**Radio-driven drinks cooler in the shape of an off-road truck**

**Who and why**
- The buyer is a chain of outdoor-leisure shops. Its customers are families and clubs at barbecues, campsites and car-park parties.
- The cooler should bring the drinks across the lawn and draw a crowd. From 20 m away it must read as a truck.
- The shops have no workshop, so owners must be able to change the battery and motors with hand tools.

**Volume**
- 2,000 a year

**Cold**
- At least 25 litres, for 24 cans (66 mm across, 122 mm high) with ice
- Ice left after 8 hours at 30 °C
- Meltwater drains without tipping the cooler
- The lid stays open by itself

**Driving**
- Payload 27.2 kg
- At least 8 km/h with full payload on level, short, dry grass
- U-turn within a 3.5 m wide path
- Ground clearance at least 50 mm
- Level ground only, driven by eye
- Must stop if the radio signal is lost

**Size and mass**
- At most 900 mm long, and 560 mm high with the lid shut
- At most 600 mm wide, also while turning
- At most 20 kg empty

**Power and extras**
- 12 V system; 4 hours of light stop-and-go use
- Recharge within 14 hours from the 12 V, 1 A charger we supply (5.5 × 2.1 mm plug)
- Works with our 2.4 GHz handset, supplied loose
- Plays music from a phone through a 3.5 mm jack
- Front lights for dusk
- Places for two open cans and a phone

**Environment**
- Sun, rain, wet grass, spilled drinks and condensation
- Knocks against chair legs and kerbs

**Design reasoning**

**Forty-five kilograms on grass**

The empty cooler weighs 17.1 kg, and I allow 1 kg more for skins that come out thick. With 27.2 kg of payload that makes 45.3 kg, or 444 N on four wheels. I take rolling resistance on short grass as a tenth of the weight, 44 N. With wheels of 117 mm radius and two of them driven, each needs 44 × 0.117 / 2 = 2.6 N m. That figure sizes the drive. For kerbs and roots I take three times the static wheel load.

**The chest is the chassis**

A plain ice chest on a steel frame is the obvious layout. A modest frame of 30 × 30 × 2 tube needs about 2.1 m at 1.76 kg/m, or 3.7 kg, which takes 17.1 kg to 20.8 and past the limit. A double-walled, foam-filled body is already a stiff box, so it carries everything itself.

At 2,000 a year, a hollow shell 780 mm long with a tub, wheel wells and a truck's face suits rotational moulding in HDPE. The process asks for generous corners, 6 mm outside and 2.5 mm inside, and a skin of 4.5 mm that will vary. Whatever mounts on it must tolerate that. Holes are drilled in a jig, and screws go into rivet nuts, because M4 threads in polyethylene would not last.

The tub holds 28.4 litres to its rim. The foam is 24 mm thick at the sides near the rim, about 40 mm lower down and 18 mm under the floor, but only about 9 mm over the front wheel wells and behind the finger reliefs. With a mean of 20 mm, 0.55 m² × 0.03 W/mK × 30 K / 0.02 m gives about 25 W, or some 2 kg of ice in 8 hours.

The lid turns on a 10 mm stainless rod and opens to 103.5 degrees, where it rests against the roof. It needs no latch: 1.8 kg acting at 225 mm gives 4 N m, against about 2 N m estimated for the thin hollow gasket.

**Turning in 3.5 metres**

Skid steering would save the whole linkage. With a 508 mm wheelbase, a 370 mm track and friction of 0.5, turning on the spot takes 0.5 × 444 × 0.508 / 2 = 56 N m. That is 152 N a side, while the tyres on a side grip with only 0.5 × 222 = 111 N. It would not turn on the spot and would tear lawns, so the front wheels steer.

A crank of 40 mm swings 45 degrees each way in a slot on the tie bar, and the 64 mm steering arms turn by 26 degrees. The turning radius is then 508 / tan 26.2° = 1.03 m at the rear axle's middle, which makes a U-turn of about 3 m over the corners. The arms are parallel, so both wheels turn by the same angle and scrub a little. That stays open: if it spoils the U-turn, the arms need an Ackermann angle.

Swinging the front wheels on grass takes about 111 N × 0.1 × 81 mm = 0.9 N m each. For both, at the crank, that is 1.8 × 40 / 64 = 1.1 N m, plus scrub. A 4 W motor of the 380 size gives 12.7 mN m at 3,000 rpm. Through 198:1 at 81 % it delivers 2 N m and goes from lock to lock in a second.

A kerb can strike back harder than that, so the output gear drives the crank through a tolerance ring that slips at 5.5 N m, above the motor's 4 N m peak. The moulded seats scatter, so the slip may lie anywhere from about 4 to 7.5 N m. At the low end the motor's own peak could slip it, and the high end nears the 8 N m that break a tooth, so the seats' tolerance must be narrowed and tested. After a slip the gear simply works on from its new position. There is no sensor and no centring spring, and the driver steers by eye.

Each kingpin is a 10 mm bar bent into an L. Its stub carries the wheel 81 mm out, so the moment is 111 × 0.081 = 9 N m, or 27 N m on a kerb. On a section modulus of 98 mm³ that is 275 MPa, but the inside of the 15 mm bend sees a third more, 366 MPa, and the heat of the arm's weld beside it softens the drawn S355 bar towards its plain yield of 355. A stronger bar is needed, and the fatigue of the arm's weld beside the bend must be worked out. Polyethylene would creep under such a moment. A folded 4 mm steel beam therefore carries both kingpins in bushes 51 mm apart, and the body's rails only rest on it. Two lips of the beam stop the arms at full lock.

**Two motors at the back**

One motor on a solid axle is simpler. In the tightest turn, though, the rear wheels run on radii of 0.85 and 1.22 m, a difference of 44 %, and one tyre would drag and fight the steering. Two gearboxes let each wheel find its own speed without a differential.

Each has a 75 W motor of the 550 size: 42 mN m at 17,000 rpm, through 77.5:1 at 81 %, gives 2.6 N m at 220 rpm, or 9.7 km/h. Four spur stages alternate acetal and nylon behind a steel pinion. At the 8 N m peak the last mesh carries 8 / 0.033 = 242 N on teeth 12 mm wide. Their root stress is still to be worked out. Five pegs on the output gear plug into the wheel with 1.1 mm of play, because a blown wheel shrinks unevenly.

With 60 % of the weight at the rear, each rear wheel loads the axle with 133 N, up to 96 mm outside its support, since the bearing's bore is narrowest in its middle. That is 130 MPa, or 390 MPa on a kerb. S355 would yield, so the axle is heat-treated 42CrMo4, which yields at about 900. It runs in the nylon gearbox cases, whose 30 mm spigots spread the load over the skin.

The wheels are blow moulded in HDPE, light and hollow, with no ball bearings to rust. Hard tyres grip wet grass poorly. This is unsolved: the pull there must be measured, and a softer tread may be needed. Guard, hubcaps, cases, plastic gears and access panel are injection moulded, because their ribs, teeth and snaps need it. Beam, arms and tie bar are laser-cut sheet, and the rods are bent or sawn bar.

**Wires, water and service**

Battery, controller, amplifier and speakers sit in a bay at the tail, reached through one panel with four screws. Air enters low and leaves through louvres, and the bay drains at its lowest point. Every lead to the panel has a loop, so the panel comes out by 250 mm and lies behind the tail while the plugs are changed. Three pairs run forward to the headlamps and the steering motor through a conduit set in the foam, and end at plugs in the nose.

The battery is a lithium iron phosphate one of 12 Ah. The common case for that size is 98 mm deep and would run 18 mm into the drive motors. Mine is therefore made to order from 16 round cells of 3 Ah, in a case of 151 × 65 × 111 mm that clears the motors by 15 mm and sits on a tray of its own width. Its protection must pass 50 A for 10 seconds, since the controller lets the drive motors draw 44 A at their peak.

The body is foamed first. Then come the rivet nuts, steering gearbox, guard, roof trim, drive gearboxes, controls, battery and panel. Lid, rear axle and rear wheels follow. The front axle is built on the bench, hooked over the steering crank and screwed on from below. A drive gearbox comes out once the rear wheels are off and the axle is drawn, the steering gearbox once the front axle is unhooked.

**Against the brief**

The model has neither a charger that is known to match the battery nor the controller's program. Both are called for below.

- **Truck shape:** to be judged from 20 m on a full-size model.
- **Volume:** met, 28.4 litres to the rim and about 27 with the lid's plug in, against 25. 24 cans fill 10 litres.
- **Ice after 8 hours:** to be tested. The thin foam over the wheel wells is the weak spot.
- **Drain and lid:** met, with a plug in the tub's floor and a lid that rests past upright.
- **Payload:** 27.2 kg is to be tested. The rear axle stands it on the stress above. The kingpins need the stronger bar, and the front beam's stress and the skin's creep are still open and must be calculated.
- **Speed:** 9.7 km/h by calculation, to be tested on grass.
- **U-turn:** about 3 m by geometry, to be tested because of the scrub.
- **Clearance:** met, 66 mm under the rear sump, against 50.
- **Size:** met, about 813 mm long over the screw heads and 508 high with the lid shut. It is 483 wide with the wheels straight and about 520 at full lock. The limits are 900, 560 and 600.
- **Mass:** met, 17.1 kg, or 18.1 with thick skins, against 20.
- **Running time:** 5 hours by calculation, to be tested. A lead-acid battery of 10 Ah holds 120 Wh, which at a mean of 30 W is 4 hours with nothing in hand, and it gives less than its nominal capacity at that current. The lithium iron phosphate one holds 12.8 V × 12 Ah = 154 Wh. At full load on grass the motors draw about 16 A, and 12 Ah last only three quarters of an hour.
- **Charging:** missed until the buyer gives the supplied charger's voltage. 12 Ah at 1 A takes 12 to 13 hours by calculation, but the battery fills at 14 to 14.6 V and the diode before it takes about 0.4 V, so the charger must give 14.4 to 15 V. A plain 12 V supply would not charge it, and another charger would have to be supplied. The time is then to be tested.
- **Handset, music, lights, cans and phone:** met in the layout, except for the handset, with an audio jack, two headlamps, two 76 mm cup wells for 66 mm cans and a phone well of 124 × 39 mm. The 2.4 GHz receiver is planned on the controller, but its type isn't chosen yet. The buyer must name the handset's protocol, and pairing is then to be tested.
- **Stop on lost signal:** missed as it stands, because the controller's program is still to be written and tested. The relays short the motors when they drop. A watchdog timer on the controller, separate from the microcontroller, holds them in only while it is pulsed, and the program must pulse it only on a message from the handset. Half a second after the last pulse the relays drop, even if the program hangs. At 9.7 km/h the cooler runs 1.3 m in that time before it begins to slow. A test must show that it stops, both with the handset switched off and with the program halted. There is no brake, which is why level ground matters.
- **Hand tools:** met by the layout. Spare motors must be supplied with their pinions pressed on, and a spare battery with fresh tape and two cable ties.
- **Weather and knocks:** to be tested. The gearboxes have no shaft seals, the boards no coating and the outside plastics no named UV grade. All three must be settled before release.

design.py (build123d, millimetres) builds the pieces and their assembly, and ends with product, the parts list, where each made piece names the folder of its shop programs. Its other words: bodies: what moves as one, the first standing still; joins: how the copies of a body hold; joints: a tree, each at 0 in the pose drawn; flexible: thin and springy; stops: copies that meet at the end of a range; loops: pins that close a linkage; couples: gears, screws, belts and cables; rolls: how it runs on the floor; cables: drawn only; order: each copy with the way it comes from, and how far; show: about six seconds of the product at work; set: formed after fitting; along: threaded on before the wire is fixed; in_place: wound, tied or threaded where it sits; carries: the load of its use; yearly: how many are made in a year; spec: the ratings, loads, sizes and flows of such a product; drives: what moves each axis; tools: tool points with their payload. Part 1 of 3:

FILE: design.py
"""Remote-controlled rover cooler: a foam-filled rotomoulded ice chest on ride-on running gear.
x runs rearward from the face of the guard, y across, z up from the floor."""

import functools
import itertools
import math
from collections import namedtuple

from build123d import *


# Running gear
FRONT_X, REAR_X = 166, 674
WHEEL_R, WHEEL_Y = 117, 185
AXLE_Z = WHEEL_R
AXLE_D, AXLE_END, COTTER_Y, COTTER_HOLE = 10, 216, 210, 3.2  # split pins ISO 1234 3.2
WASHER_T, PLAY = 2, 0.2  # washers ISO 7089 M10

# Injection mouldings
DRAFT, BORE_DRAFT, LEAD_IN = 1, 0.6, 0.4
INSIDE_R = 1.2  # in the corners between walls of 2.5

# Rotomoulded skins
SKIN = 4.5
EDGE_R, HOLLOW_R = 6, 2.5  # outside and inside edges; a rotomould fills no sharper ones

# Body
NOSE_X, TAIL_X, DECK_Z, ROOF_Z, FIN_Z = 26, 807, 460, 485, 492
SIDE_Y, FLANK_Y = 183, 193.5
RAIL_Z, BELLY_Z, BAY_Z = 151, 138, 112
SADDLE_Z, SLOT_Z = 144, 190  # the rails' seat on the axle beam, and the top of the slot for its web
SUMP_Z, WEEP_D = 66, 6  # the rear bay's lowest point and its drain
UNDERSIDE = [(TAIL_X, BAY_Z), (730, BAY_Z), (700, 73), (REAR_X, SUMP_Z), (650, 69), (575, 103), (548, BELLY_Z), (250, BELLY_Z),
             (228, RAIL_Z), (207, SLOT_Z), (189, SLOT_Z), (187, SADDLE_Z), (153, SADDLE_Z), (140, RAIL_Z), (NOSE_X, RAIL_Z)]
SILL = [(70, 41), (190, 151), (200, 351), (200, 600)]  # the flank is tucked in below a crease
HANDHOLD_SIDE, HANDHOLD_Y = [(335, 120), (368, 159), (468, 159), (495, 120)], 172
TAIL = [(785, 520), (TAIL_X, 388)]
HOOD = [(NOSE_X, 346), (93, 363), (300, 400)]
HOOD_PLAN = [(0, 175), (120, SIDE_Y), (400, SIDE_Y)]
HOOD_FACETS = [((NOSE_X, 146, 346), (NOSE_X, 177, 328), (93, 155, 363)), ((107, 181, 353), (215, 181, 369), (107, 170, 359))]
CAB_PLAN = [(30, 167), (260, SIDE_Y), (840, SIDE_Y)]
BROW_X, BROW_Z, BROW_Y = 137, 450, 160
SCREEN_LEAN, VISOR_LEAN, PILLAR_ANGLE = 27, 6.5, 50
POD_PITCH, POD_Z, POD_R, POD_FACE_X, POD_BACK_X = 83, 483, 25, 147, 169
POD_TOP_X, POD_LEAN = 160, 35  # where a pod's top ends, and how its back slopes from there
POD_YS = [POD_PITCH * (k - 1.5) for k in range(4)]
FIN_SIDE = [(684, 440), (772, FIN_Z), (830, FIN_Z), (830, 440)]
FIN_SECTION = [(66, 430), (69, 484), (81, 500), (171, 500), (SIDE_Y, 484), (SIDE_Y, 430)]
FLANK_FRONT = [(56, -30), (56, 306), (203, 346), (238, 391)]
FLANK_BELT = [(500, 412.5), (850, 424.5)]
FLANK_BEVEL = 42
RAIL_Y, TUNNEL_Y, TUNNEL_Z = 95, 63, 240
FRONT_ARCH = [(-30, 0), (-30, 231), (70, 231), (99, 264), (239, 266), (335, 180), (335, 0)]
FRONT_WELL = [(-30, 103), (60, 88), (320, 86), (322, 230), (-30, 230)]  # it clears the tyre by over 6 at full lock
POCKET_Y, BAY_Y, BAY_X = 81, 128, 738
REAR_ARCH = [(527, 20), (527, 150), (555, 208), (611, 258), (755, 258), (781, 233), (850, 233), (850, 20)]
REAR_WELL = [(500, RAIL_Y), (582, RAIL_Y), (594, POCKET_Y), (BAY_X, POCKET_Y), (BAY_X, BAY_Y), (850, BAY_Y), (850, 230), (500, 230)]
TUNNEL = [(-30, 50), (-30, 165), (50, 165), (50, TUNNEL_Z), (215, TUNNEL_Z), (215, 50)]
TUB_FLOOR_Z, TUB_R = 165, 15  # the tub holds 28.4 litres to its rim
TUB_SIDE = [(216, 500), (224, 304), (380, TUB_FLOOR_Z), (511, TUB_FLOOR_Z), (539, 221), (614, 288), (623, 500)]
TUB_SECTION = [(-151, 500), (-140, 150), (140, 150), (151, 500)]
RELIEF_SIDE = [(475, 482), (509, 430), (598, 434), (650, 482)]
RELIEF_SECTION = [(168, 400), (166, 490), (230, 490), (230, 400)]
CUP_X, CUP_Y, CUP_Z, CUP_R = 696, 121, 385, 38
PHONE_WELL = ((720, 759), (-62, 62), (405, 540))
CONTROL_X, CONTROL_Y, CONTROL_Z = 790, 56, 392
DRAIN_X, DRAIN_D, DRAIN_PITCH, DRAIN_L, DRAIN_WASHER_T = 470, 20, 1.5, 28, 2.5
FOAM_XS, FILL_X, FILL_D = (185, 640), 400, 16
CONDUIT_PLAN, CONDUIT_Z = [(715, 118), (660, 167), (160, 167), (125, 140)], 320  # from the tail's opening to the right lamp hole
CONDUIT_D, CONDUIT_BORE, CONDUIT_BEND = 13, 10, 25

# Lid and hinge
HINGE_X, HINGE_Z, HINGE_D, HINGE_BORE = 191, 473, 10, 10.3
EAR_BORE = 9.8  # the rod is driven into the ears and the caps
KNUCKLE_R, KNUCKLE_Y, KNUCKLE_PLAY, EAR_Y = 12, 129, 1.5, 164
CAP_D, CAP_H, CAP_DEPTH = 26, 11, 8.5
HINGE_END = EAR_Y + PLAY + CAP_DEPTH
LID_Z, LID_Y, LID_OPEN = DECK_Z + 1.5, 182, 103.5  # far enough past upright to stay open on a slope of 10 degrees
LID_SIDE = [(HINGE_X - KNUCKLE_R, LID_Z), (HINGE_X - KNUCKLE_R, ROOF_Z), (215, ROOF_Z), (248, 495), (637, 501), (646, DECK_Z)]
LID_SECTION = [(LID_Y + 0.5, 440), (LID_Y - 0.5, 485), (170, 510)]
LID_CORNER_X = 211
LID_STEP_SIDE = [(463, 512), (490, 486), (680, 486), (680, 512)]
LID_STEP_SECTION = [(140, 512), (151, 489), (210, 483), (210, 512)]
LID_RECESS = [(200, 101), (596, 101)]
LID_RECESS_Z = 491.5
LID_PLUG, LID_PLUG_R, LID_PLUG_Z = [(224.5, 143), (614.5, 143)], 8.5, 446
GASKET_D, GASKET_WALL, GASKET_W, GASKET_Z = 9, 0.5, 6.8, 453.5

# Roof lamps
LAMP_R, LAMP_H, LAMP_FLOOR, LAMP_PEG = 19.7, 3.5, 1.5, 12
BARBS = [(0.2, SKIN + 0.25), (0.6, SKIN + 1.1)]  # height and depth of two steps; the second takes a skin that is 20 % too thick
ANCHOR_L, ANCHOR_W, ANCHOR_T, PEG_PRESS = 16.5, 3, 1.2, 0.08
LENS_R, LENS_T, LENS_DOT_PITCH = 18.5, 1.4, 5.2
LENS_FLAT_X = LENS_R - 0.5  # a flat on the edge keeps the gate's vestige off the reflector's rim

# Grille guard: u across, v up from the floor, h forward from the nose
GUARD_WALL, GUARD_EDGE, GUARD_PLATE, GUARD_RIM, GUARD_POST = 2.5, 3, 7, 18, 24
GUARD_OUTLINE = [(143, 230), (178, 250), (178, 328), (146, 346)]
GUARD_RIM_DRAFT, BAY_DRAFT = 16, 10
GUARD_APRON = [(75, 175), (75, 202), (126, 236), (126, 247)]
LAMP_BAY = [(80, 252), (137, 252), (157, 263), (157, 316), (139, 326), (80, 326)]
MIDDLE_BAY = [(72, 253), (72, 326)]
GUARD_WINDOW = [(38, 260), (52, 270), (52, 308), (48, 313)]
POST_SECTION = [(63, -10), (65, 30), (89, 30), (91, -10)]
POST_SIDE = [(-10, 156), (7, 157), (20, 172), (GUARD_POST, 250), (23, 337), (15, 342), (-10, 343)]
HEADLAMP_Y, HEADLAMP_Z, HEADLAMP_D, HEADLAMP_H, HEADLAMP_HOLE = 123, 286, 30, 16, 50
CUP_RING_R, CUP_STEP_R, CUP_MOUTH_R, CUP_FOOT_R, CUP_DEPTH = 31, 27, 22, 18.2, 19
GUARD_SCREWS = [(side * u, v) for side in (-1, 1) for u, v in ((53, 217), (98, 318))]

# Wheel: radius, and height outward from its middle plane
TYRE_WALL, TYRE_HALF = 2.5, 44
BAND_HALF, BAND_RIBS, RIB_DEPTH, TREAD_BLOCKS, TREAD_R = 11.5, 144, 0.7, 18, 1.5
CROWN = [(116, BAND_HALF + 1.5), (113.5, 30.5), (110.8, 31.5), (107, TYRE_HALF)]
TREAD_ROWS = [[(113.2, 13.5), (111, 35), (122, 35), (122, 13.5)], [(108, 32), (104.5, 40), (98, 41.5), (98, 50), (122, 50), (122, 32)]]
DISH_R, DISH_Z, DISH_CORNER = 86, 13, 4
HUB_OUT, HUB_IN, HUB_R, WHEEL_BORE = 20, -55.5, 14, AXLE_D + 0.5
INNER_SIDE = [(HUB_R, -TYRE_HALF), (36, -TYRE_HALF), (43, -37), (83, -37), (91, -TYRE_HALF)]
LOBES, LOBE_CIRCLE, PEG_D, SOCKET_DEPTH = 5, 23, 11.1, 12
SOCKET_D = PEG_D + 1.1  # all five pegs go in, however the blown wheel has shrunk
BLOW_HOLE = 3

# Hubcap and dummy brake disc, in the wheel's coordinates
SPOKES, SPOKE_TURN, CAP_WALL = 5, 54, 1.8
CAP_R, CAP_Z, CAP_BACK_Z, CAP_TOP_Z = 89, 40, 28, 56
CAP_FACE = [(CAP_R, CAP_Z + 2), (81, CAP_Z + 2), (38, 52), (30, 47.5), (28, 47.5), (27, 53), (16, 53), (15, CAP_TOP_Z)]
CAP_INSIDE = [(13.6, CAP_TOP_Z - CAP_WALL), (14.6, 51.2), (25.5, 51.2), (26.5, 45.7), (30.5, 45.7), (38.3, 50.1)]
CAP_ROOT_R = 0.8  # at the roots of skirts, bosses and tabs; two of these fit behind the narrowest spoke
FORK_WINDOW = [(41, 4.5), (69.5, 21.5), (95, 6)]
WIDE_WINDOW = [(32, 8.5), (91, 23.5)]
CAP_RING_R, WINDOW_DRAFT, NUT_CIRCLE, NUT_R = 80.3, 2.5, 21.5, 4
TABS, TAB_W, TAB_RS, BARB_R, BARB_ZS = 4, 8, (83.3, 85), 86.2, (22, 26.5)
CATCH_D, CATCH_Z, CATCH_R = 12, 22.4, 86.5
DISC_R, DISC_BORE_R, DISC_T, DISC_SCREW_CIRCLE = 62, 22, 2, 33
DISC_ROWS, DISC_HOLE, DISC_HOLE_RS, DISC_SWEEP = 20, 2, (40, 45.5, 51, 56.5), 2.5

# Axle beam
RIVET_NUT_D, RIVET_FLANGE, M4_HOLE = 6, 1, 4.8
KINGPIN_BUSH_D, KINGPIN_BUSH_BORE, KINGPIN_BUSH_FLANGE, BUSH_WALL = 12, AXLE_D + 0.1, 16, 0.8
BEAM_X, BEAM_Y, BEAM_T, BEAM_BEND, BEAM_CORNER = 197, 120, 4, 4, 5  # its back, half its length, sheet, inside radius, round corners
BEAM_ZS, BEAM_NECK_Z, BEAM_NECK_R, LIP_Z = (SADDLE_Z - RIVET_FLANGE - BEAM_T, 194), 175, 10, 124
FLANGE_L, FOOT_Y, FOOT_L = 20, 68, 48  # how far the lower flange reaches forward: in the middle, and from FOOT_Y outward
HEAD_Y, HEAD_L = 92, 43  # the upper tabs
BEAM_SCREWS = [(x, side * 75) for side in (-1, 1) for x in (FRONT_X - 6, FRONT_X + 10)]

# Steering linkage
KINGPIN_Y, KINGPIN_TOP, KINGPIN_BEND, KINGPIN_COTTER_Z = 104, 86, 15, 79.5
STOP_PIN_Y, STOP_PIN_D, STOP_PIN_HOLE = 22, 2.5, 2.5
STRIP_W, STRIP_T, ARM_L, PIVOT_HOLE = 20, 3, 64, 6.2
THRUST_Z = BEAM_ZS[0] - BUSH_WALL  # the face under which the steering arms turn
ARM_Z = THRUST_Z - 0.1 - STRIP_T
TIE_X, TIE_Z = FRONT_X - ARM_L, ARM_Z - 0.1 - STRIP_T
TAB_WIDTH, TAB_L, TAB_CORNER, SLOT_XS, SLOT_W = 26, 56, 6, (121, 137), 10.3
ROD_D, ROD_BEND, CRANK_R, STEER_LOCK = 10, 15, 40, 45  # the crank turns the wheels by 26 degrees
ROD_X, ROD_TOP, CRANK_Z, TAIL_Z, TAIL_BEND, TAIL_L = 164, 236, 158, 123, 53, 47

# Gearboxes: z runs from the face that lies on the body to the output. Stages are (module, pinion, wheel) from the output back
Motor = namedtuple("Motor", "d length boss_d boss_h shaft_d pinion_bore screw_d screw_pitch")
Gearbox = namedtuple("Gearbox", "stages motor pins shaft_d hub_r end_r ears wells")
MOTOR_550 = Motor(36, 57, 13, 4.5, 3.175, 3.15, 3, 25)  # RS-550 face: boss 13, two M3 at 25
MOTOR_380 = Motor(27.7, 38, 10, 2.5, 2.3, 2.28, 2.5, 17)  # RS-380 face: boss 10, two M2.5 at 17
DRIVE = Gearbox([(1.5, 12, 44), (1.25, 13, 39), (1, 13, 35), (0.8, 13, 34)], MOTOR_550, (8, 6, 6), AXLE_D, 29.5, 22.5, (0.1, 0.52, 0.94), ())
STEER = Gearbox([(1.25, 12, 40), (0.8, 12, 48), (0.6, 13, 52), (0.5, 14, 52)], MOTOR_380, (6, 3, 3), ROD_D, 8.5, 18, (0, 0.98), (0.26, 0.72))
CASE_WALL, CASE_SPLIT, CASE_H, CASE_LIP = 2.5, 22.5, 50.3, 2
GEAR_ZS, GEAR_WS, PINION_WS = (28.4, 20.7, 14, 8), (12, 7, 6, 5), (13, 8, 8, 8)
GEAR_WEB, GEAR_RIM, GEAR_PLAY = 2.5, 2.2, 0.3
GATE_OUT, GATE_LUG_W = 3.3, 2.2  # how far a cluster gear's gate lies from its pin, and the lug that carries it
PRESSURE_ANGLE, SHIFT, THINNING = 20, 0.3, 0.08  # shift and backlash in modules
MOTOR_PINION_Z, SHAFT_L, PIN_L, PIN_FIT, SLEEVE_Z = 6, 14.5, 45, 1.015, 24.3
BOSS_Z = SLEEVE_Z - GEAR_PLAY
EAR_R, EAR_OUT, EAR_H, EAR_T, PILOT, SCREW_HOLE = 3.2, 4.5, 13, 3, 2.3, 3.2
WELL_R, WELL_OUT, COLLAR_H = 4.6, 5.2, 8
DRIVE_LEAN, DRUM_Z, DRUM_RECESS_Z = 14, WHEEL_Y - TYRE_HALF - POCKET_Y - 2 * PLAY, 47.8
SPIGOT_HOLE, SPIGOT_RIBS = 30, 6  # the drive case's spigot spreads the rear axle's load over the skin
STEER_HUB_END, SLEEVE_BORE, STEER_BOLT_Z, STEER_BOLT_HOLE = 63, ROD_D + 0.1, 56, 4.1
CLUTCH_D, CLUTCH_BORE, CLUTCH_W, CLUTCH_FLANGE = 38, 40, 8, 1  # the seats of a tolerance ring 38 x 40 x 8
CLUTCH_Z = GEAR_ZS[0] + CLUTCH_FLANGE + PLAY
CLUTCH_WEB_Z = CLUTCH_Z + CLUTCH_W + INSIDE_R  # the output gear's web lies on the hub's, with its round corner above the ring

# Rear bay
WINDOW_Y, WINDOW_ZS, WINDOW_R = 104, (121, 371), 8
PANEL_Y, PANEL_ZS, PANEL_T, PANEL_RIB_ZS, PANEL_RIB_H, SEAT_H = 121, (117, 381), 3, (160, 232), 4, 9
PANEL_PAD, PANEL_LIP, PANEL_SILL = 1, 16, 7  # the lip is lower along the bottom, where the battery stands
PANEL_X = TAIL_X + RIVET_FLANGE + PANEL_PAD
PANEL_SEAL, CONTROL_SEAL = (4, 3), (3, 1.5)  # width and free height of the sponge strips; each is squeezed by a third
PANEL_SCREWS = [(side * 113, z) for side in (-1, 1) for z in (140, 356)]
SPEAKER_Y, SPEAKER_Z, SPEAKER_SIZE, SPEAKER_PITCH = 69, 334, 62, 52
GRILLE_R, GRILLE_PITCH, GRILLE_SLOT = 25, 5.5, 2.5
VENTS = [(-50, 141, 70, 4), (50, 141, 70, 4)]  # across, up, length and number of slots
LOUVRE_ZS, LOUVRE_W, LOUVRE_H, LOUVRE_DEPTH, LOUVRE_T = (316, 328, 340, 352), 36, 6, 3, 2
BOARD_T, BOARD_INSET, BOARD_CORNER, BOARD_SPAN = 1.6, 4.5, 3, 100  # screws stand no further apart than the span
CONTROLLER_SIZE, CONTROLLER_Z = (180, 58), 270
AMPLIFIER_SIZE, AMPLIFIER_Z = (62, 58), SPEAKER_Z
# plugs: where pin 1 lies on its board, the series, and the number of ways. Only leads that may be swapped without harm have like plugs
PLUG_PITCH = {"XT60": -7.2, "XT30": 5, "VH": 3.96, "XH": 2.5, "XA": 2.5, "PH": 2}  # along x; the XT60 is turned round
CONTROLLER_PLUGS = {"battery": (23, -23.5, "XT60", 2), "right motor": (-56.5, 23, "XT30", 2), "left motor": (-43, 23, "XT30", 2),
                    "switches": (40, 24.5, "XH", 4), "lamps": (55, 24.5, "PH", 4), "charger": (70, 24.5, "XH", 2),
                    "steering": (44, -23, "VH", 2), "headlamps": (55, -23.5, "XA", 4), "amplifier": (73, -23.5, "XA", 2)}
AMPLIFIER_PLUGS = {"supply": (-19, -23.5, "XA", 2), "switch": (-8, -23.5, "PH", 3), "audio": (-24, 7, "XH", 3),
                   "left speaker": (14, 24.5, "PH", 2), "right speaker": (14, -23.5, "PH", 2)}
BREAKER_Y, BREAKER_Z, BREAKER_PITCH = 90, 195, 42
LEAD_PLUG_X, LEAD_PITCH, LEAD_D, STEERING_LEAD_Z = 110, 8, 1.8, 335  # the plugs in the nose
CONTROL_SIZE, CONTROL_T, CONTROL_CORNER, CONTROL_MID_Z, CONTROL_WINDOW = (104, 56), 2, 4, 426, (76, 44)
CONTROL_SCREWS = [(side * 46, CONTROL_MID_Z + up * 18) for side in (-1, 1) for up in (-1, 1)]
SWITCH_YS, SWITCH_Z, SWITCH_CUT = (-24, 0, 24), 437, (19.2, 12.9)
SOCKET_Z, LED_YS, CHARGE_Y, AUDIO_Y = 415, (-29, 29), 12, -11
BATTERY_SIZE, BATTERY_X = (65, 151, 111), 767.5
TRAY_H, TRAY_WALL, TRAY_SIDE_H, TRAY_BOSS_H, TRAY_SCREW_Y = 6, 2.5, 20, 13, 86
TIE_Y, TAPE_Y, TAPE_T = 35, 55, 1
TRAY_Z = BAY_Z + SKIN
BATTERY_Z = TRAY_Z + TRAY_H + TAPE_T

BOTTOM = (Align.CENTER, Align.CENTER, Align.MIN)
TOP = (Align.CENTER, Align.CENTER, Align.MAX)
FAR = 900


# ---------------------------------------------------------------- sketching aids

def slope(angle):
    return math.tan(math.radians(angle))


def polar(r, angle):
    return r * math.cos(math.radians(angle)), r * math.sin(math.radians(angle))


def about_first(points):
    """Half an outline, completed by its image across the first axis."""
    return [*points, *[(a, -b) for a, b in points[::-1] if b]]


def about_second(points):
    """Half an outline, completed by its image across the second axis."""
    return [*points, *[(-a, b) for a, b in points[::-1] if a]]


def inset(points, by):
    """The corners of a polygon whose sides have all moved inward."""
    turn = sum(p[0] * q[1] - q[0] * p[1] for p, q in zip(points, points[1:] + points[:1]))
    corners = [Vector(*p) for p in (points if turn > 0 else points[::-1])]
    moved = []
    for a, b, c in zip(corners[-1:] + corners[:-1], corners, corners[1:] + corners[:1]):
        m, n = (Vector(0, 0, 1).cross(side).normalized() for side in (b - a, c - b))
        moved.append(tuple(b + (m + n) * (by / (1 + m.dot(n))))[:2])
    return moved


def outline(points, by=0, radius=0, plane=Plane.XY):
    """A polygon as a sketch, moved inward and with round corners if wanted."""
    with BuildSketch(plane) as sketch:
        Polygon(*inset(list(points), by), align=None)
        if radius:
            fillet(sketch.vertices(), radius)
    return sketch.sketch


def prism(side=None, plan=None, section=None, by=0, half=FAR):
    """What a side view (x, z), a plan (x, y) and a section (y, z) have in common, each moved inward."""
    views = [(side, Plane.XZ, half - by), (plan, Plane.XY, FAR), (section, Plane.YZ, FAR)]
    with BuildPart() as solid:
        for points, plane, reach in views:
            if points:
                extrude(outline(points, by, plane=plane), reach, both=True, mode=Mode.INTERSECT if solid.part else Mode.ADD)
    return solid.part


def block(xs, ys, zs, by=0):
    with BuildPart() as solid:
        with Locations(tuple(sum(span) / 2 for span in (xs, ys, zs))):
            Box(*(b - a - 2 * by for a, b in (xs, ys, zs)))
    return solid.part


def creases(part, hollow):
    """The sharp edges of a solid that lie in a hollow, or those that stand out."""
    sides = {}
    for face in part.faces():
        for edge in face.edges():
            sides.setdefault(edge, []).append(face)
    found = ShapeList()
    for edge, faces in sides.items():
        if len(faces) == 2:
            at = edge @ 0.5
            m, n = (face.normal_at(at) for face in faces)
            if m.get_angle(n) > 1 and part.is_inside(at + (m - n).normalized() * 0.2) == hollow:
                found.append(edge)
    return found


def both_sides(part):
    return [part, part.mirror(Plane.XZ)]


def turned(points, radius=0):
    """A solid turned about z from an outline (r, z)."""
    with BuildPart() as solid:
        revolve(outline(points, radius=radius, plane=Plane.XZ), Axis.Z)
    return solid.part


def post(r, z0, z1, angle=DRAFT):
    """A round boss or core pin that has radius r at z1 and grows toward z0."""
    return turned([(0, z0), (r + abs(z1 - z0) * slope(angle), z0), (r, z1), (0, z1)])


def bore_side(d, mouth, end):
    """The side of a moulded hole, from its lead-in to where it has diameter d."""
    r = d / 2 + abs(end - mouth) * slope(BORE_DRAFT)
    return [(r + LEAD_IN, mouth), (r, mouth + math.copysign(LEAD_IN, end - mouth)), (d / 2, end)]


def core_pin(d, mouth, end):
    return turned([(0, mouth), *bore_side(d, mouth, end), (0, end)])


def waisted(d, z0, z1):
    """A moulded through hole whose two pins meet in its middle, where it has diameter d."""
    middle = (z0 + z1) / 2
    return turned([(0, z0), *bore_side(d, z0, middle), *bore_side(d, z1, middle)[1::-1], (0, z1)])


def tapered(points, z0, z1, angle=DRAFT, by=0, radius=0):
    """An outline at z0 that narrows by the draft on its way to z1."""
    with BuildPart() as solid:
        extrude(outline(points, by, plane=Plane.XY.offset(z0)), z1 - z0, dir=(0, 0, 1))
        walls = [face for face in solid.faces() if abs(face.normal_at().Z) < 0.1]
        draft(walls, Plane((0, 0, z0), z_dir=(0, 0, z1 - z0)), angle)
        if radius:
            fillet([edge for edge in solid.edges() if abs((edge % 0).Z) > 0.5], radius)
    return solid.part


def round_topped(core, radius=INSIDE_R):
    """A mould's core with its top edges rounded, which leaves a hollow without sharp corners."""
    with BuildPart() as rounded:
        add(core)
        fillet(rounded.faces().sort_by(Axis.Z)[-1].edges(), radius)
    return rounded.part


def rectangle(x0, x1, y0, y1):
    return [(x0, y0), (x1, y0), (x1, y1), (x0, y1)]


def ring(bore, outside, height):
    return turned(rectangle(bore / 2, outside / 2, 0, height))


def rod(d, length, bevel=0.5):
    """A round bar along z about its middle, with chamfered ends."""
    with BuildPart() as bar:
        Cylinder(d / 2, length)
        chamfer(bar.edges().filter_by(GeomType.CIRCLE), bevel)
    return bar.part

# ---------------------------------------------------------------- body and lid
# Each is drawn as a core that lies EDGE_R inside its skin. Grown by EDGE_R, the core gives the outside with all
# edges rounded; grown by one wall less, it gives the room inside.

def pocket(shape, radius=HOLLOW_R):
    """A tool for the core that leaves round inside edges."""
    with BuildPart() as tool:
        add(shape)
        if ridges := [edge for edge in creases(tool.part, True) if abs((edge % 0).Y) > 0.99]:
            fillet(ridges, radius + 1.5)
        fillet(creases(tool.part, False), EDGE_R + radius)
    return tool.part


def hood_core():
    with BuildPart() as hood:
        add(prism([(NOSE_X, 0), *HOOD, (HOOD[-1][0], 0)], about_first(HOOD_PLAN), by=EDGE_R))
        for corners in HOOD_FACETS:
            for side in (-1, 1):
                a, b, c = (Vector(x, side * y, z) for x, y, z in corners)
                normal = (b - a).cross(c - a)
                split(bisect_by=Plane(a, z_dir=normal if normal.Z > 0 else -normal).offset(-EDGE_R), keep=Keep.BOTTOM)
    return hood.part


def cab_core():
    ear_x, channel_z = HINGE_X + KNUCKLE_R, DECK_Z - 3
    with BuildPart() as cab:
        # roof, hinge ears and deck
        with BuildSketch(Plane.XZ) as side:
            add(outline([(40, ROOF_Z), (ear_x, ROOF_Z), (ear_x, DECK_Z), (830, DECK_Z), (830, 0), (40, 0)], EDGE_R))
            knee = side.vertices().filter_by_position(Axis.X, HINGE_X, ear_x).sort_by(Axis.Y)
            fillet(knee[0], EDGE_R + HOLLOW_R)
            fillet(knee[1], KNUCKLE_R - EDGE_R)
        extrude(amount=SIDE_Y, both=True)
        add(prism(plan=about_first(CAB_PLAN), by=EDGE_R), mode=Mode.INTERSECT)
        # windscreen and visor between chamfered pillars
        brow = Plane((BROW_X + EDGE_R + 0.6, 0, BROW_Z - 1.5))
        front = outline(about_first([(-300, BROW_Y + 40), (40 * slope(PILLAR_ANGLE), BROW_Y + 40), (0, BROW_Y)]), plane=brow)
        extrude(front, 80, dir=(slope(VISOR_LEAN), 0, 1), mode=Mode.SUBTRACT)
        extrude(front, 160, dir=(-slope(SCREEN_LEAN), 0, -1), mode=Mode.SUBTRACT)
        add(block((-10, 205), (-300, 300), (-10, 315)), mode=Mode.SUBTRACT)
        # lamp pods and rear fins
        with BuildSketch(Plane.YZ.offset(POD_FACE_X + EDGE_R - 3)):
            with Locations(*[(y, POD_Z) for y in POD_YS]):
                Circle(POD_R - EDGE_R)
        extrude(amount=POD_BACK_X - POD_FACE_X - 2 * EDGE_R + 3)
        fillet([edge for edge in creases(cab.part, True) if edge.center().Z > HINGE_Z and edge.center().X > POD_FACE_X + 4], EDGE_R + HOLLOW_R)
        back = Plane((POD_TOP_X, 0, POD_Z + POD_R), z_dir=(1, 0, slope(POD_LEAN))).offset(-EDGE_R)
        add(block((POD_FACE_X, POD_BACK_X), (-SIDE_Y, SIDE_Y), (POD_Z, 540)).split(back), mode=Mode.SUBTRACT)
        add(both_sides(prism(FIN_SIDE, section=FIN_SECTION, by=EDGE_R)))
        fillet([edge for edge in creases(cab.part, True) if edge.center().X > FIN_SIDE[0][0]], EDGE_R + HOLLOW_R)
        # lamp seats, and room for the lid's knuckle and the hinge caps
        seat = pocket(turned([(0, 0), (POD_R + EDGE_R, 0), (POD_R + EDGE_R, 40), (0, 40)]))
        with Locations(*[Plane((POD_FACE_X + EDGE_R, y, POD_Z), z_dir=(-1, 0, 0)).location for y in POD_YS]):
            add(seat, mode=Mode.SUBTRACT)
        gap = (HINGE_X - KNUCKLE_R - 2, ear_x + 6)
        add(pocket(block(gap, (-KNUCKLE_Y - KNUCKLE_PLAY, KNUCKLE_Y + KNUCKLE_PLAY), (channel_z, 540), -EDGE_R)), mode=Mode.SUBTRACT)
        add(both_sides(pocket(block(gap, (EAR_Y, 230), (channel_z, 540), -EDGE_R))), mode=Mode.SUBTRACT)
    return cab.part


def flank_core():
    """The raised side panel with its bevelled belt line."""
    face = Plane.XZ.offset(EDGE_R - FLANK_Y)
    with BuildPart() as flank:
        with BuildSketch(face):
            with BuildLine():
                Polyline(FLANK_BELT[-1], (FLANK_BELT[-1][0], FLANK_FRONT[0][1]), *FLANK_FRONT)
                ThreePointArc(FLANK_FRONT[-1], *FLANK_BELT)
            make_face()
            offset(amount=-EDGE_R * slope((90 - FLANK_BEVEL) / 2), kind=Kind.INTERSECTION)
        extrude(amount=22, dir=(0, -1, 0))
        draft([side for side in flank.faces() if abs(side.normal_at().Y) < 0.1], face, -FLANK_BEVEL)
    return flank.part


@functools.cache
def body_core():
    grown = -EDGE_R
    with BuildPart() as core:
        add([hood_core(), cab_core(), *both_sides(flank_core())])
        add(prism([(NOSE_X, TAIL[0][1]), *TAIL, *UNDERSIDE], by=EDGE_R), mode=Mode.INTERSECT)
        fillet([edge for edge in creases(core.part, True) if edge.center().Z < TUNNEL_Z and abs(edge.center().Y) < 1], EDGE_R + 4)
        add(prism(section=about_second(SILL), by=EDGE_R), mode=Mode.INTERSECT)
        # wheel wells, the rear ones with the gearbox pockets, and the steering tunnel; all are open downward
        add(both_sides(pocket(prism(FRONT_ARCH, FRONT_WELL, by=grown))), mode=Mode.SUBTRACT)
        add(both_sides(pocket(prism(REAR_ARCH, REAR_WELL, by=grown))), mode=Mode.SUBTRACT)
        add(pocket(prism(TUNNEL, by=grown, half=TUNNEL_Y)), mode=Mode.SUBTRACT)
        # tub and drain
        add(pocket(prism(TUB_SIDE, section=TUB_SECTION, by=grown), TUB_R), mode=Mode.SUBTRACT)
        with Locations((DRAIN_X, 0, BELLY_Z)):
            Cylinder((DRAIN_D - DRAIN_PITCH) / 2 + EDGE_R, 100, mode=Mode.SUBTRACT)
        # handholds, finger reliefs, cup wells, phone well and the control panel's recess
        add(both_sides(pocket(prism(HANDHOLD_SIDE, rectangle(0, FAR, HANDHOLD_Y, 230), by=grown))), mode=Mode.SUBTRACT)
        add(both_sides(pocket(prism(RELIEF_SIDE, section=RELIEF_SECTION, by=grown))), mode=Mode.SUBTRACT)
        cup = pocket(post(CUP_R + EDGE_R, 140, -EDGE_R, 1.5), 5)
        with Locations(*[(CUP_X, side * CUP_Y, CUP_Z) for side in (-1, 1)]):
            add(cup, mode=Mode.SUBTRACT)
        add(pocket(block(*PHONE_WELL, grown)), mode=Mode.SUBTRACT)
        add(pocket(block((CONTROL_X, 850), (-CONTROL_Y, CONTROL_Y), (CONTROL_Z, 540), grown)), mode=Mode.SUBTRACT)
    return core.part


@functools.cache
def lid_core():
    grown = -EDGE_R
    with BuildPart() as core:
        # slab with the hinge knuckle along its front
        with BuildSketch(Plane.XZ) as side:
            add(outline(LID_SIDE, EDGE_R))
            fillet(side.vertices().group_by(Axis.X)[0], KNUCKLE_R - EDGE_R - 0.5)
        extrude(amount=LID_Y, both=True)
        add(prism(section=about_second(LID_SECTION), by=EDGE_R), mode=Mode.INTERSECT)
        add(both_sides(pocket(block((150, LID_CORNER_X), (KNUCKLE_Y, 230), (430, 530), grown))), mode=Mode.SUBTRACT)
        # plug that enters the tub
        extrude(outline(about_first(LID_PLUG), EDGE_R, LID_PLUG_R - EDGE_R, Plane.XY.offset(LID_Z + EDGE_R)), LID_PLUG_Z - LID_Z)
        fillet([edge for edge in creases(core.part, True) if edge.center().Z < HINGE_Z], EDGE_R + HOLLOW_R)
        # recess and finger steps
        add(pocket(prism([(150, LID_RECESS_Z), (700, LID_RECESS_Z), (700, 540), (150, 540)], about_first(LID_RECESS), by=grown), 6), mode=Mode.SUBTRACT)
        add(both_sides(pocket(prism(LID_STEP_SIDE, section=LID_STEP_SECTION, by=grown))), mode=Mode.SUBTRACT)
    return core.part


@functools.cache
def skin_of(core, depth=0):
    """The moulding's outside, or with depth the room behind a wall that thick."""
    with BuildPart() as form:
        add(core())
        offset(amount=EDGE_R - depth)
    return form.part


def drive_place(side):
    """A rear gearbox: x from the axle to the motor, z outward."""
    return Plane((REAR_X, side * (POCKET_Y + PLAY), AXLE_Z), x_dir=(slope(DRIVE_LEAN), 0, 1), z_dir=(0, side, 0))


STEER_PLACE = Plane((ROD_X, 0, TUNNEL_Z - RIVET_FLANGE), x_dir=(-1, 0, 0), z_dir=(0, 0, -1))
Bore = namedtuple("Bore", "at along d depth countersink", defaults=[0])


def rivet_nut_seats():
    """Where the rivet nuts sit in the body's skin, and the way into it."""
    return [*[((NOSE_X, y, z), (1, 0, 0)) for y, z in GUARD_SCREWS],
            *[((ROD_X - x, y, TUNNEL_Z), (0, 0, 1)) for x, y in rim_points(STEER, STEER.wells, WELL_OUT)],
            *[((TAIL_X, y, z), (-1, 0, 0)) for y, z in PANEL_SCREWS],
            *[((CONTROL_X, y, z), (-1, 0, 0)) for y, z in CONTROL_SCREWS],
            *[((x, y, SADDLE_Z), (0, 0, 1)) for x, y in BEAM_SCREWS]]


def body_bores():
    """All that is drilled in the body's jig."""
    through = SKIN + 3
    bores = [Bore((NOSE_X, side * HEADLAMP_Y, HEADLAMP_Z), (1, 0, 0), HEADLAMP_HOLE, through) for side in (-1, 1)]
    bores += [Bore((POD_FACE_X, y, POD_Z), (1, 0, 0), LAMP_PEG, through) for y in POD_YS]
    bores += [Bore(at, along, RIVET_NUT_D, through) for at, along in rivet_nut_seats()]
    bores += [Bore((ROD_X - centres(STEER)[-1], 0, TUNNEL_Z), (0, 0, 1), collar_d(STEER) + 1.5, through)]
    bores += [Bore((FILL_X, 0, BELLY_Z), (0, 0, 1), FILL_D, through), Bore((REAR_X, 0, SUMP_Z), (0, 0, 1), WEEP_D, through)]
    for side in (-1, 1):
        motor = drive_place(side).from_local_coords((centres(DRIVE)[-1], 0, -PLAY))
        bores += [Bore(tuple(motor), (0, -side, 0), collar_d(DRIVE) + 1, through),
                  Bore((REAR_X, side * POCKET_Y, AXLE_Z), (0, -side, 0), SPIGOT_HOLE, through),
                  Bore((HINGE_X, side * EAR_Y, HINGE_Z), (0, -side, 0), EAR_BORE, EAR_Y - KNUCKLE_Y + 3, HINGE_D + 1),
                  Bore((BATTERY_X, side * TRAY_SCREW_Y, BAY_Z), (0, 0, 1), M4_HOLE, through)]
    return bores


def lid_bores():
    return [*[Bore((HINGE_X, side * KNUCKLE_Y, HINGE_Z), (0, -side, 0), HINGE_BORE, SKIN + 4, HINGE_D + 0.8) for side in (-1, 1)],
            Bore((FILL_X, 0, LID_PLUG_Z), (0, 0, 1), FILL_D, SKIN + 3)]


def drills(bores):
    tools = []
    for at, along, d, depth, countersink in bores:
        start = Plane(at, z_dir=along).offset(-1)
        drill = Solid.make_cylinder(d / 2, depth + 1, start)
        tools.append(drill + Solid.make_cone(countersink / 2 + 1, 1, countersink / 2, start) if countersink else drill)
    return tools


def make_body():
    with BuildPart() as body:
        add(skin_of(body_core))
        add(skin_of(body_core, SKIN), mode=Mode.SUBTRACT)
        # the melt leaves no ridge behind the windscreen's foot
        foot = body_core().edges().filter_by(Axis.Y).filter_by_position(Axis.X, NOSE_X, BROW_X - 20).sort_by(Axis.Z)[-1]
        add(drills([Bore(foot @ 0, foot % 0, 2 * (EDGE_R - SKIN + 0.8), foot.length)]), mode=Mode.SUBTRACT)
        # routed openings for the access panel and the control panel
        with BuildSketch(Plane.YZ.offset(TAIL_X + 1)):
            with Locations((0, sum(WINDOW_ZS) / 2)):
                RectangleRounded(2 * WINDOW_Y, WINDOW_ZS[1] - WINDOW_ZS[0], WINDOW_R)
        extrude(amount=-SKIN - 2, mode=Mode.SUBTRACT)
        with BuildSketch(Plane.YZ.offset(CONTROL_X + 1)):
            with Locations((0, CONTROL_MID_Z)):
                RectangleRounded(*CONTROL_WINDOW, WINDOW_R)
        extrude(amount=-SKIN - 2, mode=Mode.SUBTRACT)
        # jig-drilled holes and the drain's M20 x 1.5 thread
        add(drills([*body_bores(), Bore((DRAIN_X, 0, BELLY_Z), (0, 0, 1), DRAIN_D, TUB_FLOOR_Z - BELLY_Z)]), mode=Mode.SUBTRACT)
    return body.part


def make_lid():
    with BuildPart() as lid:
        add(skin_of(lid_core))
        add(skin_of(lid_core, SKIN), mode=Mode.SUBTRACT)
        add(drills(lid_bores()), mode=Mode.SUBTRACT)
    return lid.part


def conduit_form(d):
    with BuildPart() as form:
        with BuildLine() as path:
            FilletPolyline(*[(x, y, CONDUIT_Z) for x, y in CONDUIT_PLAN], radius=CONDUIT_BEND)
        with BuildSketch(path.wire() ^ 0):
            Circle(d / 2)
        sweep(path=path.wire())
    return form.part


def make_conduit():
    """Corrugated tube, drawn plain. It is fed in through the tail's opening with the forward wires in it, and stays in the foam"""
    with BuildPart() as conduit:
        add(conduit_form(CONDUIT_D))
        add(conduit_form(CONDUIT_BORE), mode=Mode.SUBTRACT)
    return conduit.part


def hinge_way():
    """A waxed rod stands in the hinge's holes while the foam rises, and is drawn out through them."""
    return Bore((HINGE_X, -FLANK_Y, HINGE_Z), (0, 1, 0), HINGE_BORE, 2 * FLANK_Y)


def make_body_foam():
    """Poured round the tub and the conduit. Bladders, put in through the lamp holes and the tail's opening, keep the nose and the rear bay empty.
    It fills the skin and clings to it, but is drawn clear of the skin's scatter"""
    with BuildPart() as foam:
        add(body_core())
        add(block(FOAM_XS, (-FAR, FAR), (0, FAR)), mode=Mode.INTERSECT)
        add([conduit_form(CONDUIT_D), *drills([hinge_way(), Bore((FILL_X, 0, BELLY_Z), (0, 0, 1), FILL_D + 2, SKIN + 3)])], mode=Mode.SUBTRACT)
    return foam.part


def make_lid_foam():
    """Fills the skin and clings to it, but is drawn clear of the skin's scatter"""
    with BuildPart() as foam:
        add(skin_of(lid_core, SKIN + 0.5))
        add(drills([hinge_way(), lid_bores()[-1]._replace(d=FILL_D + 2)]), mode=Mode.SUBTRACT)
    return foam.part


def make_gasket():
    """Thin round bulb on the lid's plug, drawn as the tub's wall flattens it from 9 to 6.8. That takes 0.006 N a mm, and with its friction
    2 N m at the hinge; the lid's weight gives 4 N m and brings it down on the deck"""
    out, height = GASKET_W / 2 - 0.1, GASKET_W + math.pi / 2 * (GASKET_D - GASKET_W)
    path = outline(about_first(LID_PLUG), -out, LID_PLUG_R + out).wire()
    with BuildPart() as gasket:
        with BuildSketch(Plane((LID_PLUG[0][0] - out, 0, 0), x_dir=(0, 0, 1), z_dir=(0, 1, 0))):
            SlotOverall(height, GASKET_W)
            SlotOverall(height - 2 * GASKET_WALL, GASKET_W - 2 * GASKET_WALL, mode=Mode.SUBTRACT)
        sweep(path=path)
    return gasket.part


def make_foam_plug():
    """Spun in until it melts to the hole and the skin's outside, however thick that is; the tool grips its cross"""
    melt = 0.02
    r = FILL_D / 2 + melt
    with BuildPart() as plug:
        add(turned([(0, 1.5), (r + 4, 1.5), (r + 4, -melt), (r, -melt), (r, -2.5), (r - 0.5, -3), (0, -3)]))
        with Locations((0, 0, 1.5)):
            for turn in (0, 90):
                Box(FILL_D - 4, 2, 2, rotation=(0, 0, turn), align=TOP, mode=Mode.SUBTRACT)
    return plug.part


def make_drain_plug():
    """M20 x 1.5, with a wing for the fingers"""
    with BuildPart() as plug:
        add(turned([(0, 3), (19, 3), (19, 0), (DRAIN_D / 2, 0), (DRAIN_D / 2, 1 - DRAIN_L), (DRAIN_D / 2 - 1, -DRAIN_L), (0, -DRAIN_L)]))
        with BuildSketch(Plane.XY.offset(3)):
            SlotOverall(32, 5)
        extrude(amount=9)
    return plug.part


def make_drain_washer():
    return ring(DRAIN_D, 38, DRAIN_WASHER_T)


def make_hinge_rod():
    return rod(HINGE_D, 2 * HINGE_END)


def make_hinge_cap():
    with BuildPart() as cap:
        with BuildSketch():
            RegularPolygon(CAP_D / 2, 6)
        extrude(amount=CAP_H)
        chamfer(cap.edges().group_by(Axis.Z)[-1], 2)
        Cylinder(EAR_BORE / 2, CAP_DEPTH, align=BOTTOM, mode=Mode.SUBTRACT)
    return cap.part


# ---------------------------------------------------------------- guard and lamps

@functools.cache
def guard_core():
    """Lies GUARD_EDGE inside the guard's face, and runs on behind the nose."""
    edge, back = GUARD_EDGE, -8
    with BuildPart() as core:
        add(tapered(about_second(GUARD_OUTLINE), back, GUARD_RIM - edge, GUARD_RIM_DRAFT, edge + back * slope(GUARD_RIM_DRAFT)))
        bays = [*[[(side * u, v) for u, v in LAMP_BAY] for side in (-1, 1)], about_second(MIDDLE_BAY)]
        add([tapered(bay, GUARD_PLATE - edge, 30, -BAY_DRAFT, -edge) for bay in bays], mode=Mode.SUBTRACT)
        add(tapered(about_second(GUARD_APRON), back, GUARD_PLATE - edge, 3, edge))
        upright = prism(POST_SECTION, section=[(v, h) for h, v in POST_SIDE], by=edge)
        add([upright, upright.mirror(Plane.YZ)])
        add(tapered(about_second(GUARD_WINDOW), back - 1, 10, -BAY_DRAFT, -edge - (back - 1) * slope(-BAY_DRAFT), 6), mode=Mode.SUBTRACT)
    return core.part


def guard_form(depth=0):
    """The guard's face, or the room behind a wall that thick."""
    with BuildPart() as form:
        add(guard_core())
        offset(amount=GUARD_EDGE - depth)
        split(bisect_by=Plane.XY)
    return form.part


HEADLAMPS = [(side * HEADLAMP_Y, HEADLAMP_Z) for side in (-1, 1)]
HEADLAMP_TERMINALS = [(0, side * 4, -HEADLAMP_H - 6) for side in (-1, 1)]
GUARD_SEAT = RIVET_FLANGE + GUARD_WALL


def make_guard():
    wall, ring_h, hole_r = GUARD_WALL, GUARD_PLATE + 2, HEADLAMP_D / 2 + 0.15
    with BuildPart() as guard:
        add(guard_form())
        add(guard_form(wall), mode=Mode.SUBTRACT)
        # lamp cups; a headlamp snaps into the floor of each
        with Locations(*HEADLAMPS):
            Cylinder(CUP_STEP_R + 1, 2 * ring_h, mode=Mode.SUBTRACT)
            add(turned([(CUP_RING_R, GUARD_PLATE - 1), (CUP_RING_R - 1.5, ring_h), (CUP_STEP_R + 0.5, ring_h), (CUP_STEP_R, wall), (CUP_MOUTH_R, wall),
                        (CUP_FOOT_R, -CUP_DEPTH), (hole_r, -CUP_DEPTH), (hole_r + 0.05, -CUP_DEPTH - wall), (CUP_FOOT_R + wall - 0.5, -CUP_DEPTH - wall),
                        (CUP_MOUTH_R + wall, 0), (CUP_STEP_R + wall - 0.3, 0), (CUP_STEP_R + wall, GUARD_PLATE - 1)]))
        # sunk screw seats
        with Locations(*GUARD_SCREWS):
            add(post(6.3, GUARD_PLATE - 1, RIVET_FLANGE))
            add(post(4.3, GUARD_PLATE + 1, GUARD_SEAT, 2), mode=Mode.SUBTRACT)
            Cylinder(M4_HOLE / 2, 10, mode=Mode.SUBTRACT)
    return guard.part


def make_headlamp():
    """Sealed LED lamp; its lens looks along +z, and two barbs spring out behind its seat."""
    r, lens_r = HEADLAMP_D / 2, CUP_FOOT_R - 0.2
    with BuildPart() as lamp:
        Cylinder(r, HEADLAMP_H, align=TOP)
        chamfer(lamp.edges().sort_by(Axis.Z)[0], 3)
        with BuildSketch(Plane.XZ):
            with BuildLine():
                RadiusArc((lens_r, 2), (0, 3.5), -100)
                Polyline((0, 3.5), (0, 0), (lens_r, 0), (lens_r, 2))
            make_face()
        revolve(axis=Axis.Z)
        for side in (-1, 1):
            extrude(outline([(side * (r - 0.5), -GUARD_WALL - 0.1), (side * (r + 0.7), -GUARD_WALL - 0.1), (side * (r - 0.5), -11)], plane=Plane.XZ), 2.5, both=True)
        with Locations(*HEADLAMP_TERMINALS):
            Box(2.8, 0.8, 6, align=BOTTOM)
    return lamp.part


def make_lamp_reflector():
    """The roof lamps are unlit trim; only the two lamps in the guard shine."""
    with BuildPart() as reflector:
        add(turned([(0, 0), (LAMP_R, 0), (LAMP_R - 0.1, LAMP_H), (LENS_R + 0.05, LAMP_H), (LENS_R + 0.05, LAMP_FLOOR), (0, LAMP_FLOOR)]))
        # a cross that is tight in the pod's hole, so that it does not rattle on a thin skin
        peg_r = (LAMP_PEG + PEG_PRESS) / 2
        with BuildPart():
            for turn in (0, 90):
                Box(2 * LAMP_PEG, ANCHOR_T, SKIN, rotation=(0, 0, turn), align=TOP)
            add(turned([(0, 0), (peg_r, 0), (peg_r, -2.6), (peg_r - LEAD_IN, -3.4), (0, -3.4)]), mode=Mode.INTERSECT)
        # an anchor whose stepped arms spring out behind the skin
        stem, fork = ANCHOR_T / 2, 2.5 - ANCHOR_L
        (near_r, near_z), (far_r, far_z) = ((LAMP_PEG / 2 + height, -depth) for height, depth in BARBS)
        anchor = [(stem, 0), (stem, fork), (stem + 0.8, fork), (near_r - ANCHOR_T, near_z), (near_r, near_z), (near_r, far_z), (far_r, far_z), (1.5, -ANCHOR_L)]
        extrude(outline(about_second(anchor), plane=Plane.XZ), ANCHOR_W / 2, both=True)
    return reflector.part


def lens_dots():
    grid = [(LENS_DOT_PITCH * row * math.sqrt(3) / 2, LENS_DOT_PITCH * (column + row / 2)) for row in range(-6, 7) for column in range(-6, 7)]
    return [at for at in grid if math.hypot(*at) < LENS_R - LENS_DOT_PITCH / 2]

def make_roof_lens():
    with BuildPart() as lens:
        Cylinder(LENS_R, LENS_T, align=BOTTOM)
        split(bisect_by=Plane.YZ.offset(LENS_FLAT_X), keep=Keep.BOTTOM)
        with Locations(*[(x, y, LENS_T - 2.2) for x, y in lens_dots()]):
            Sphere(3, arc_size1=40, align=None)
    return lens.part


# ---------------------------------------------------------------- wheels

def tyre_outline():
    outer_side = [(91, TYRE_HALF), (CAP_R + 0.5, CAP_Z), (DISH_R, CAP_Z), (DISH_R - 1, DISH_Z), (HUB_R + 9, DISH_Z), (HUB_R + 2, HUB_OUT)]
    hub = [(WHEEL_BORE / 2, HUB_OUT), (WHEEL_BORE / 2, HUB_IN), (HUB_R - 0.4, HUB_IN)]
    shoulder = [(WHEEL_R, BAND_HALF), *CROWN]
    return [*[(r, -z) for r, z in shoulder[::-1]], *shoulder, *outer_side, *hub, *INNER_SIDE]


def tread_gaps(depth):
    """The gaps between the tread blocks: two staggered rows on either side of the ribbed band."""
    pitch = 360 / TREAD_BLOCKS
    gaps = []
    for row, section in enumerate(TREAD_ROWS):
        with BuildPart() as gap:
            revolve(outline(section, TREAD_R, plane=Plane.XZ), Axis.Z, pitch / 2 - 2 * math.degrees(TREAD_R / WHEEL_R))
            offset(amount=TREAD_R + depth)
        for k in range(TREAD_BLOCKS):
            gaps += [gap.part.rotate(Axis.Z, pitch * (k + row / 2)), gap.part.mirror(Plane.XY).rotate(Axis.Z, pitch * (k + (1 - row) / 2))]
    return gaps


@functools.cache
def tyre_form(depth=0):
    """The wheel's outside, or the room behind a wall that thick."""
    with BuildPart() as form:
        with BuildSketch(Plane.XZ) as section:
            Polygon(*tyre_outline(), align=None)
            fillet(section.vertices().filter_by(lambda v: v.X == CROWN[-1][0]), 8)
            fillet(section.vertices().filter_by(lambda v: v.Y == DISH_Z or (v.Y == HUB_IN and v.X > WHEEL_BORE)), DISH_CORNER)
            if not depth:
                chamfer(section.vertices().group_by(Axis.X)[0], 2 * LEAD_IN)
            else:
                with Locations((WHEEL_R - 0.75 * RIB_DEPTH, 0)):
                    Rectangle(5, 2 * TYRE_HALF, align=(Align.MIN, Align.CENTER), mode=Mode.SUBTRACT)
                offset(amount=-depth)
        revolve(axis=Axis.Z)
        for row in (slice(0, 2 * TREAD_BLOCKS), slice(2 * TREAD_BLOCKS, None)):
            add(tread_gaps(depth)[row], mode=Mode.SUBTRACT)
        if not depth:
            with PolarLocations(WHEEL_R, BAND_RIBS, 180 / BAND_RIBS):
                Box(2 * RIB_DEPTH, 2, 2 * CROWN[0][1], mode=Mode.SUBTRACT)
            add(drills([Bore((WHEEL_R - 1.1, 0, 0), (-1, 0, 0), BLOW_HOLE + 2 * TYRE_WALL, 2)]))
        # sockets for the gearbox's drive pegs
        with BuildPart(mode=Mode.PRIVATE) as socket:
            add(post(SOCKET_D / 2 + depth, -TYRE_HALF - 4, SOCKET_DEPTH - TYRE_HALF + depth))
            fillet(socket.edges().sort_by(Axis.Z)[-1], 1 + depth)
        with PolarLocations(LOBE_CIRCLE, LOBES):
            add(socket.part, mode=Mode.SUBTRACT)
        # dimples in the dish's side for the hubcap's barbs; 1 deep, they strip off the mould
        with BuildPart(mode=Mode.PRIVATE) as dimple:
            Cylinder(CATCH_D / 2 + depth, 2 * TYRE_WALL, align=TOP)
            fillet(dimple.edges().sort_by(Axis.Z)[-1], 0.2 + depth)
        with PolarLocations(CATCH_R + depth, TABS, DRIVE_LEAN), Locations(Location((0, 0, CATCH_Z), (0, 90, 0))):
            add(dimple.part, mode=Mode.SUBTRACT)
    return form.part


def make_wheel():
    with BuildPart() as wheel:
        add(tyre_form())
        add(tyre_form(TYRE_WALL), mode=Mode.SUBTRACT)
        # the blow needle's hole flares inward
        with Locations(Plane.YZ.offset(WHEEL_R).location):
            add(turned([(0, 1), (BLOW_HOLE / 2, 1), (BLOW_HOLE / 2, -1), (BLOW_HOLE, -2.4), (2.5 * BLOW_HOLE, -3.4), (0, -3.4)]), mode=Mode.SUBTRACT)
    return wheel.part


def cap_windows(by=0):
    """The ten openings between the forked spokes; they narrow toward the back."""
    top = CAP_TOP_Z + 1
    grown = -by - (top - CAP_FACE[0][1]) * slope(WINDOW_DRAFT)
    windows = []
    for k, half in enumerate((FORK_WINDOW, WIDE_WINDOW)):
        with BuildPart() as window:
            add(tapered(about_first(half), top, CAP_BACK_Z - 1, WINDOW_DRAFT, grown))
            add(post(CAP_RING_R + by - (CAP_FACE[0][1] - CAP_BACK_Z + 1) * slope(WINDOW_DRAFT), top, CAP_BACK_Z - 1, WINDOW_DRAFT), mode=Mode.INTERSECT)
            fillet([edge for edge in creases(window.part, False) if edge.bounding_box().size.Z > 20], 2 + by)
        windows += [window.part.rotate(Axis.Z, SPOKE_TURN + (n + k / 2) * 360 / SPOKES) for n in range(SPOKES)]
    return windows


NUT_PLACES = [polar(NUT_CIRCLE, SPOKE_TURN + (n + 0.5) * 360 / SPOKES) for n in range(SPOKES)]
DISC_SCREWS = [polar(DISC_SCREW_CIRCLE, SPOKE_TURN + n * 360 / SPOKES) for n in range(SPOKES)]


def make_hubcap():
    face, back = [*CAP_FACE, (0, CAP_TOP_Z)], [*CAP_INSIDE, (CAP_FACE[1][0], CAP_Z)]
    with BuildPart() as behind:
        add(turned([(0, CAP_BACK_Z), (CAP_R - 1, CAP_BACK_Z), (CAP_R - 1, CAP_Z), *[(r, z - 1) for r, z in face[1:]]]))
    with BuildPart() as cap:
        with BuildSketch(Plane.XZ) as section:
            Polygon((0, CAP_TOP_Z - CAP_WALL), *back, (CAP_R, CAP_Z), *face, align=None)
            fillet(section.vertices().filter_by(lambda v: (v.X, v.Y) in back), INSIDE_R)
        revolve(axis=Axis.Z)
        # skirts round the windows and bosses for the brake disc
        with BuildPart():
            add(cap_windows(CAP_WALL))
            with Locations(*DISC_SCREWS):
                add(post(2.9, CAP_TOP_Z, CAP_BACK_Z, BORE_DRAFT))
            add(behind.part, mode=Mode.INTERSECT)
        fillet([edge for edge in creases(cap.part, True) if not edge.is_closed], CAP_ROOT_R)
        add(cap_windows(), mode=Mode.SUBTRACT)
        with Locations(*DISC_SCREWS):
            add(core_pin(PILOT - 0.2, CAP_BACK_Z, CAP_BACK_Z + 18), mode=Mode.SUBTRACT)
        # dummy wheel nuts, cored from behind
        with BuildPart(mode=Mode.PRIVATE) as nut:
            add(post(NUT_R, CAP_FACE[-2][1] - 1, CAP_TOP_Z + 0.5, 3))
            fillet(nut.edges().sort_by(Axis.Z)[-1], 1)
        with Locations(*NUT_PLACES):
            add(nut.part)
            add(round_topped(post(NUT_R - CAP_WALL, CAP_FACE[-2][1] - 3, CAP_TOP_Z + 0.5 - CAP_WALL, 3), CAP_ROOT_R), mode=Mode.SUBTRACT)
        # barbed tabs that snap into the wheel's dimples
        with BuildPart(mode=Mode.PRIVATE) as tab:
            add(turned([(TAB_RS[1] - 1, BARB_ZS[0]), *zip((TAB_RS[1], BARB_R), BARB_ZS), (BARB_R, CAP_Z), (TAB_RS[1] - 1, CAP_Z)]))
            add(drills([Bore((0, 0, CATCH_Z), (1, 0, 0), CATCH_D - 0.3, CAP_R)]), mode=Mode.INTERSECT)
            add(turned([(TAB_RS[0] - 0.3, CAP_Z + 1), (TAB_RS[0], BARB_ZS[0]), (TAB_RS[1], BARB_ZS[0]), (TAB_RS[1], CAP_Z + 1)]))
            add(tapered(about_first([(CAP_R - 10, TAB_W / 2 + 1), (CAP_R, TAB_W / 2)]), CAP_Z + 1, BARB_ZS[0] - 1), mode=Mode.INTERSECT)
            # each stands on a foot that sinks into the rim
            add(block((TAB_RS[0] - 2, TAB_RS[1] + 2), (-TAB_W / 2 - 2, TAB_W / 2 + 2), (CAP_Z, CAP_Z + 1)))
            fillet(creases(tab.part, True).group_by(Axis.Z)[-1], CAP_ROOT_R)
        with PolarLocations(0, TABS):
            add(tab.part)
    return cap.part


def make_brake_disc():
    with BuildPart() as disc:
        with BuildSketch():
            Circle(DISC_R)
            Circle(DISC_BORE_R, mode=Mode.SUBTRACT)
            with Locations(*DISC_SCREWS):
                Circle(SCREW_HOLE / 2, mode=Mode.SUBTRACT)
            for k, r in enumerate(DISC_HOLE_RS):
                with PolarLocations(r, DISC_ROWS, k * DISC_SWEEP):
                    Circle(DISC_HOLE / 2, mode=Mode.SUBTRACT)
        extrude(amount=DISC_T)
    return disc.part


# ---------------------------------------------------------------- axles and steering linkage

def cross_holes(*holes):
    return [Solid.make_cylinder(d / 2, 40, Plane(at, z_dir=along).offset(-20)) for at, along, d in holes]


def bent_rod(d, corners, radius):
    with BuildPart() as bent:
        with BuildLine() as path:
            FilletPolyline(*corners, radius=radius)
        with BuildSketch(Plane(corners[0], z_dir=Vector(corners[1]) - Vector(corners[0]))):
            Circle(d / 2)
        sweep(path=path.line)
        chamfer([face.edge() for face in bent.faces().filter_by(GeomType.PLANE)], 0.5)
    return bent.part


def make_rear_axle():
    with BuildPart() as axle:
        add(rod(AXLE_D, 2 * AXLE_END))
        add(cross_holes(*[((0, 0, side * COTTER_Y), (1, 0, 0), COTTER_HOLE) for side in (-1, 1)]), mode=Mode.SUBTRACT)
    return axle.part


def make_kingpin():
    """Upright leg along z, stub axle along y."""
    with BuildPart() as kingpin:
        add(bent_rod(AXLE_D, [(0, 0, KINGPIN_TOP), (0, 0, 0), (0, AXLE_END - KINGPIN_Y, 0)], KINGPIN_BEND))
        add(cross_holes(((0, 0, KINGPIN_COTTER_Z), (1, 0, 0), COTTER_HOLE), ((0, COTTER_Y - KINGPIN_Y, 0), (1, 0, 0), COTTER_HOLE),
                        ((0, STOP_PIN_Y, 0), (1, 0, 0), STOP_PIN_HOLE)), mode=Mode.SUBTRACT)
    return kingpin.part


def strip(length, holes):
    """Flat bar along x from hole to hole, with round ends."""
    with BuildPart() as bar:
        with BuildSketch():
            with Locations((length / 2, 0)):
                SlotCenterToCenter(length, STRIP_W)
            for x, d in zip((0, length), holes):
                with Locations((x, 0)):
                    Circle(d / 2, mode=Mode.SUBTRACT)
        extrude(amount=STRIP_T)
    return bar.part


def make_steering_arm():
    return strip(ARM_L, (PIVOT_HOLE, AXLE_D + 0.3))


# The axle beam's x runs across, its y is the height, and its z points forward from its back.
BEAM_SETBACK = BEAM_BEND + BEAM_T
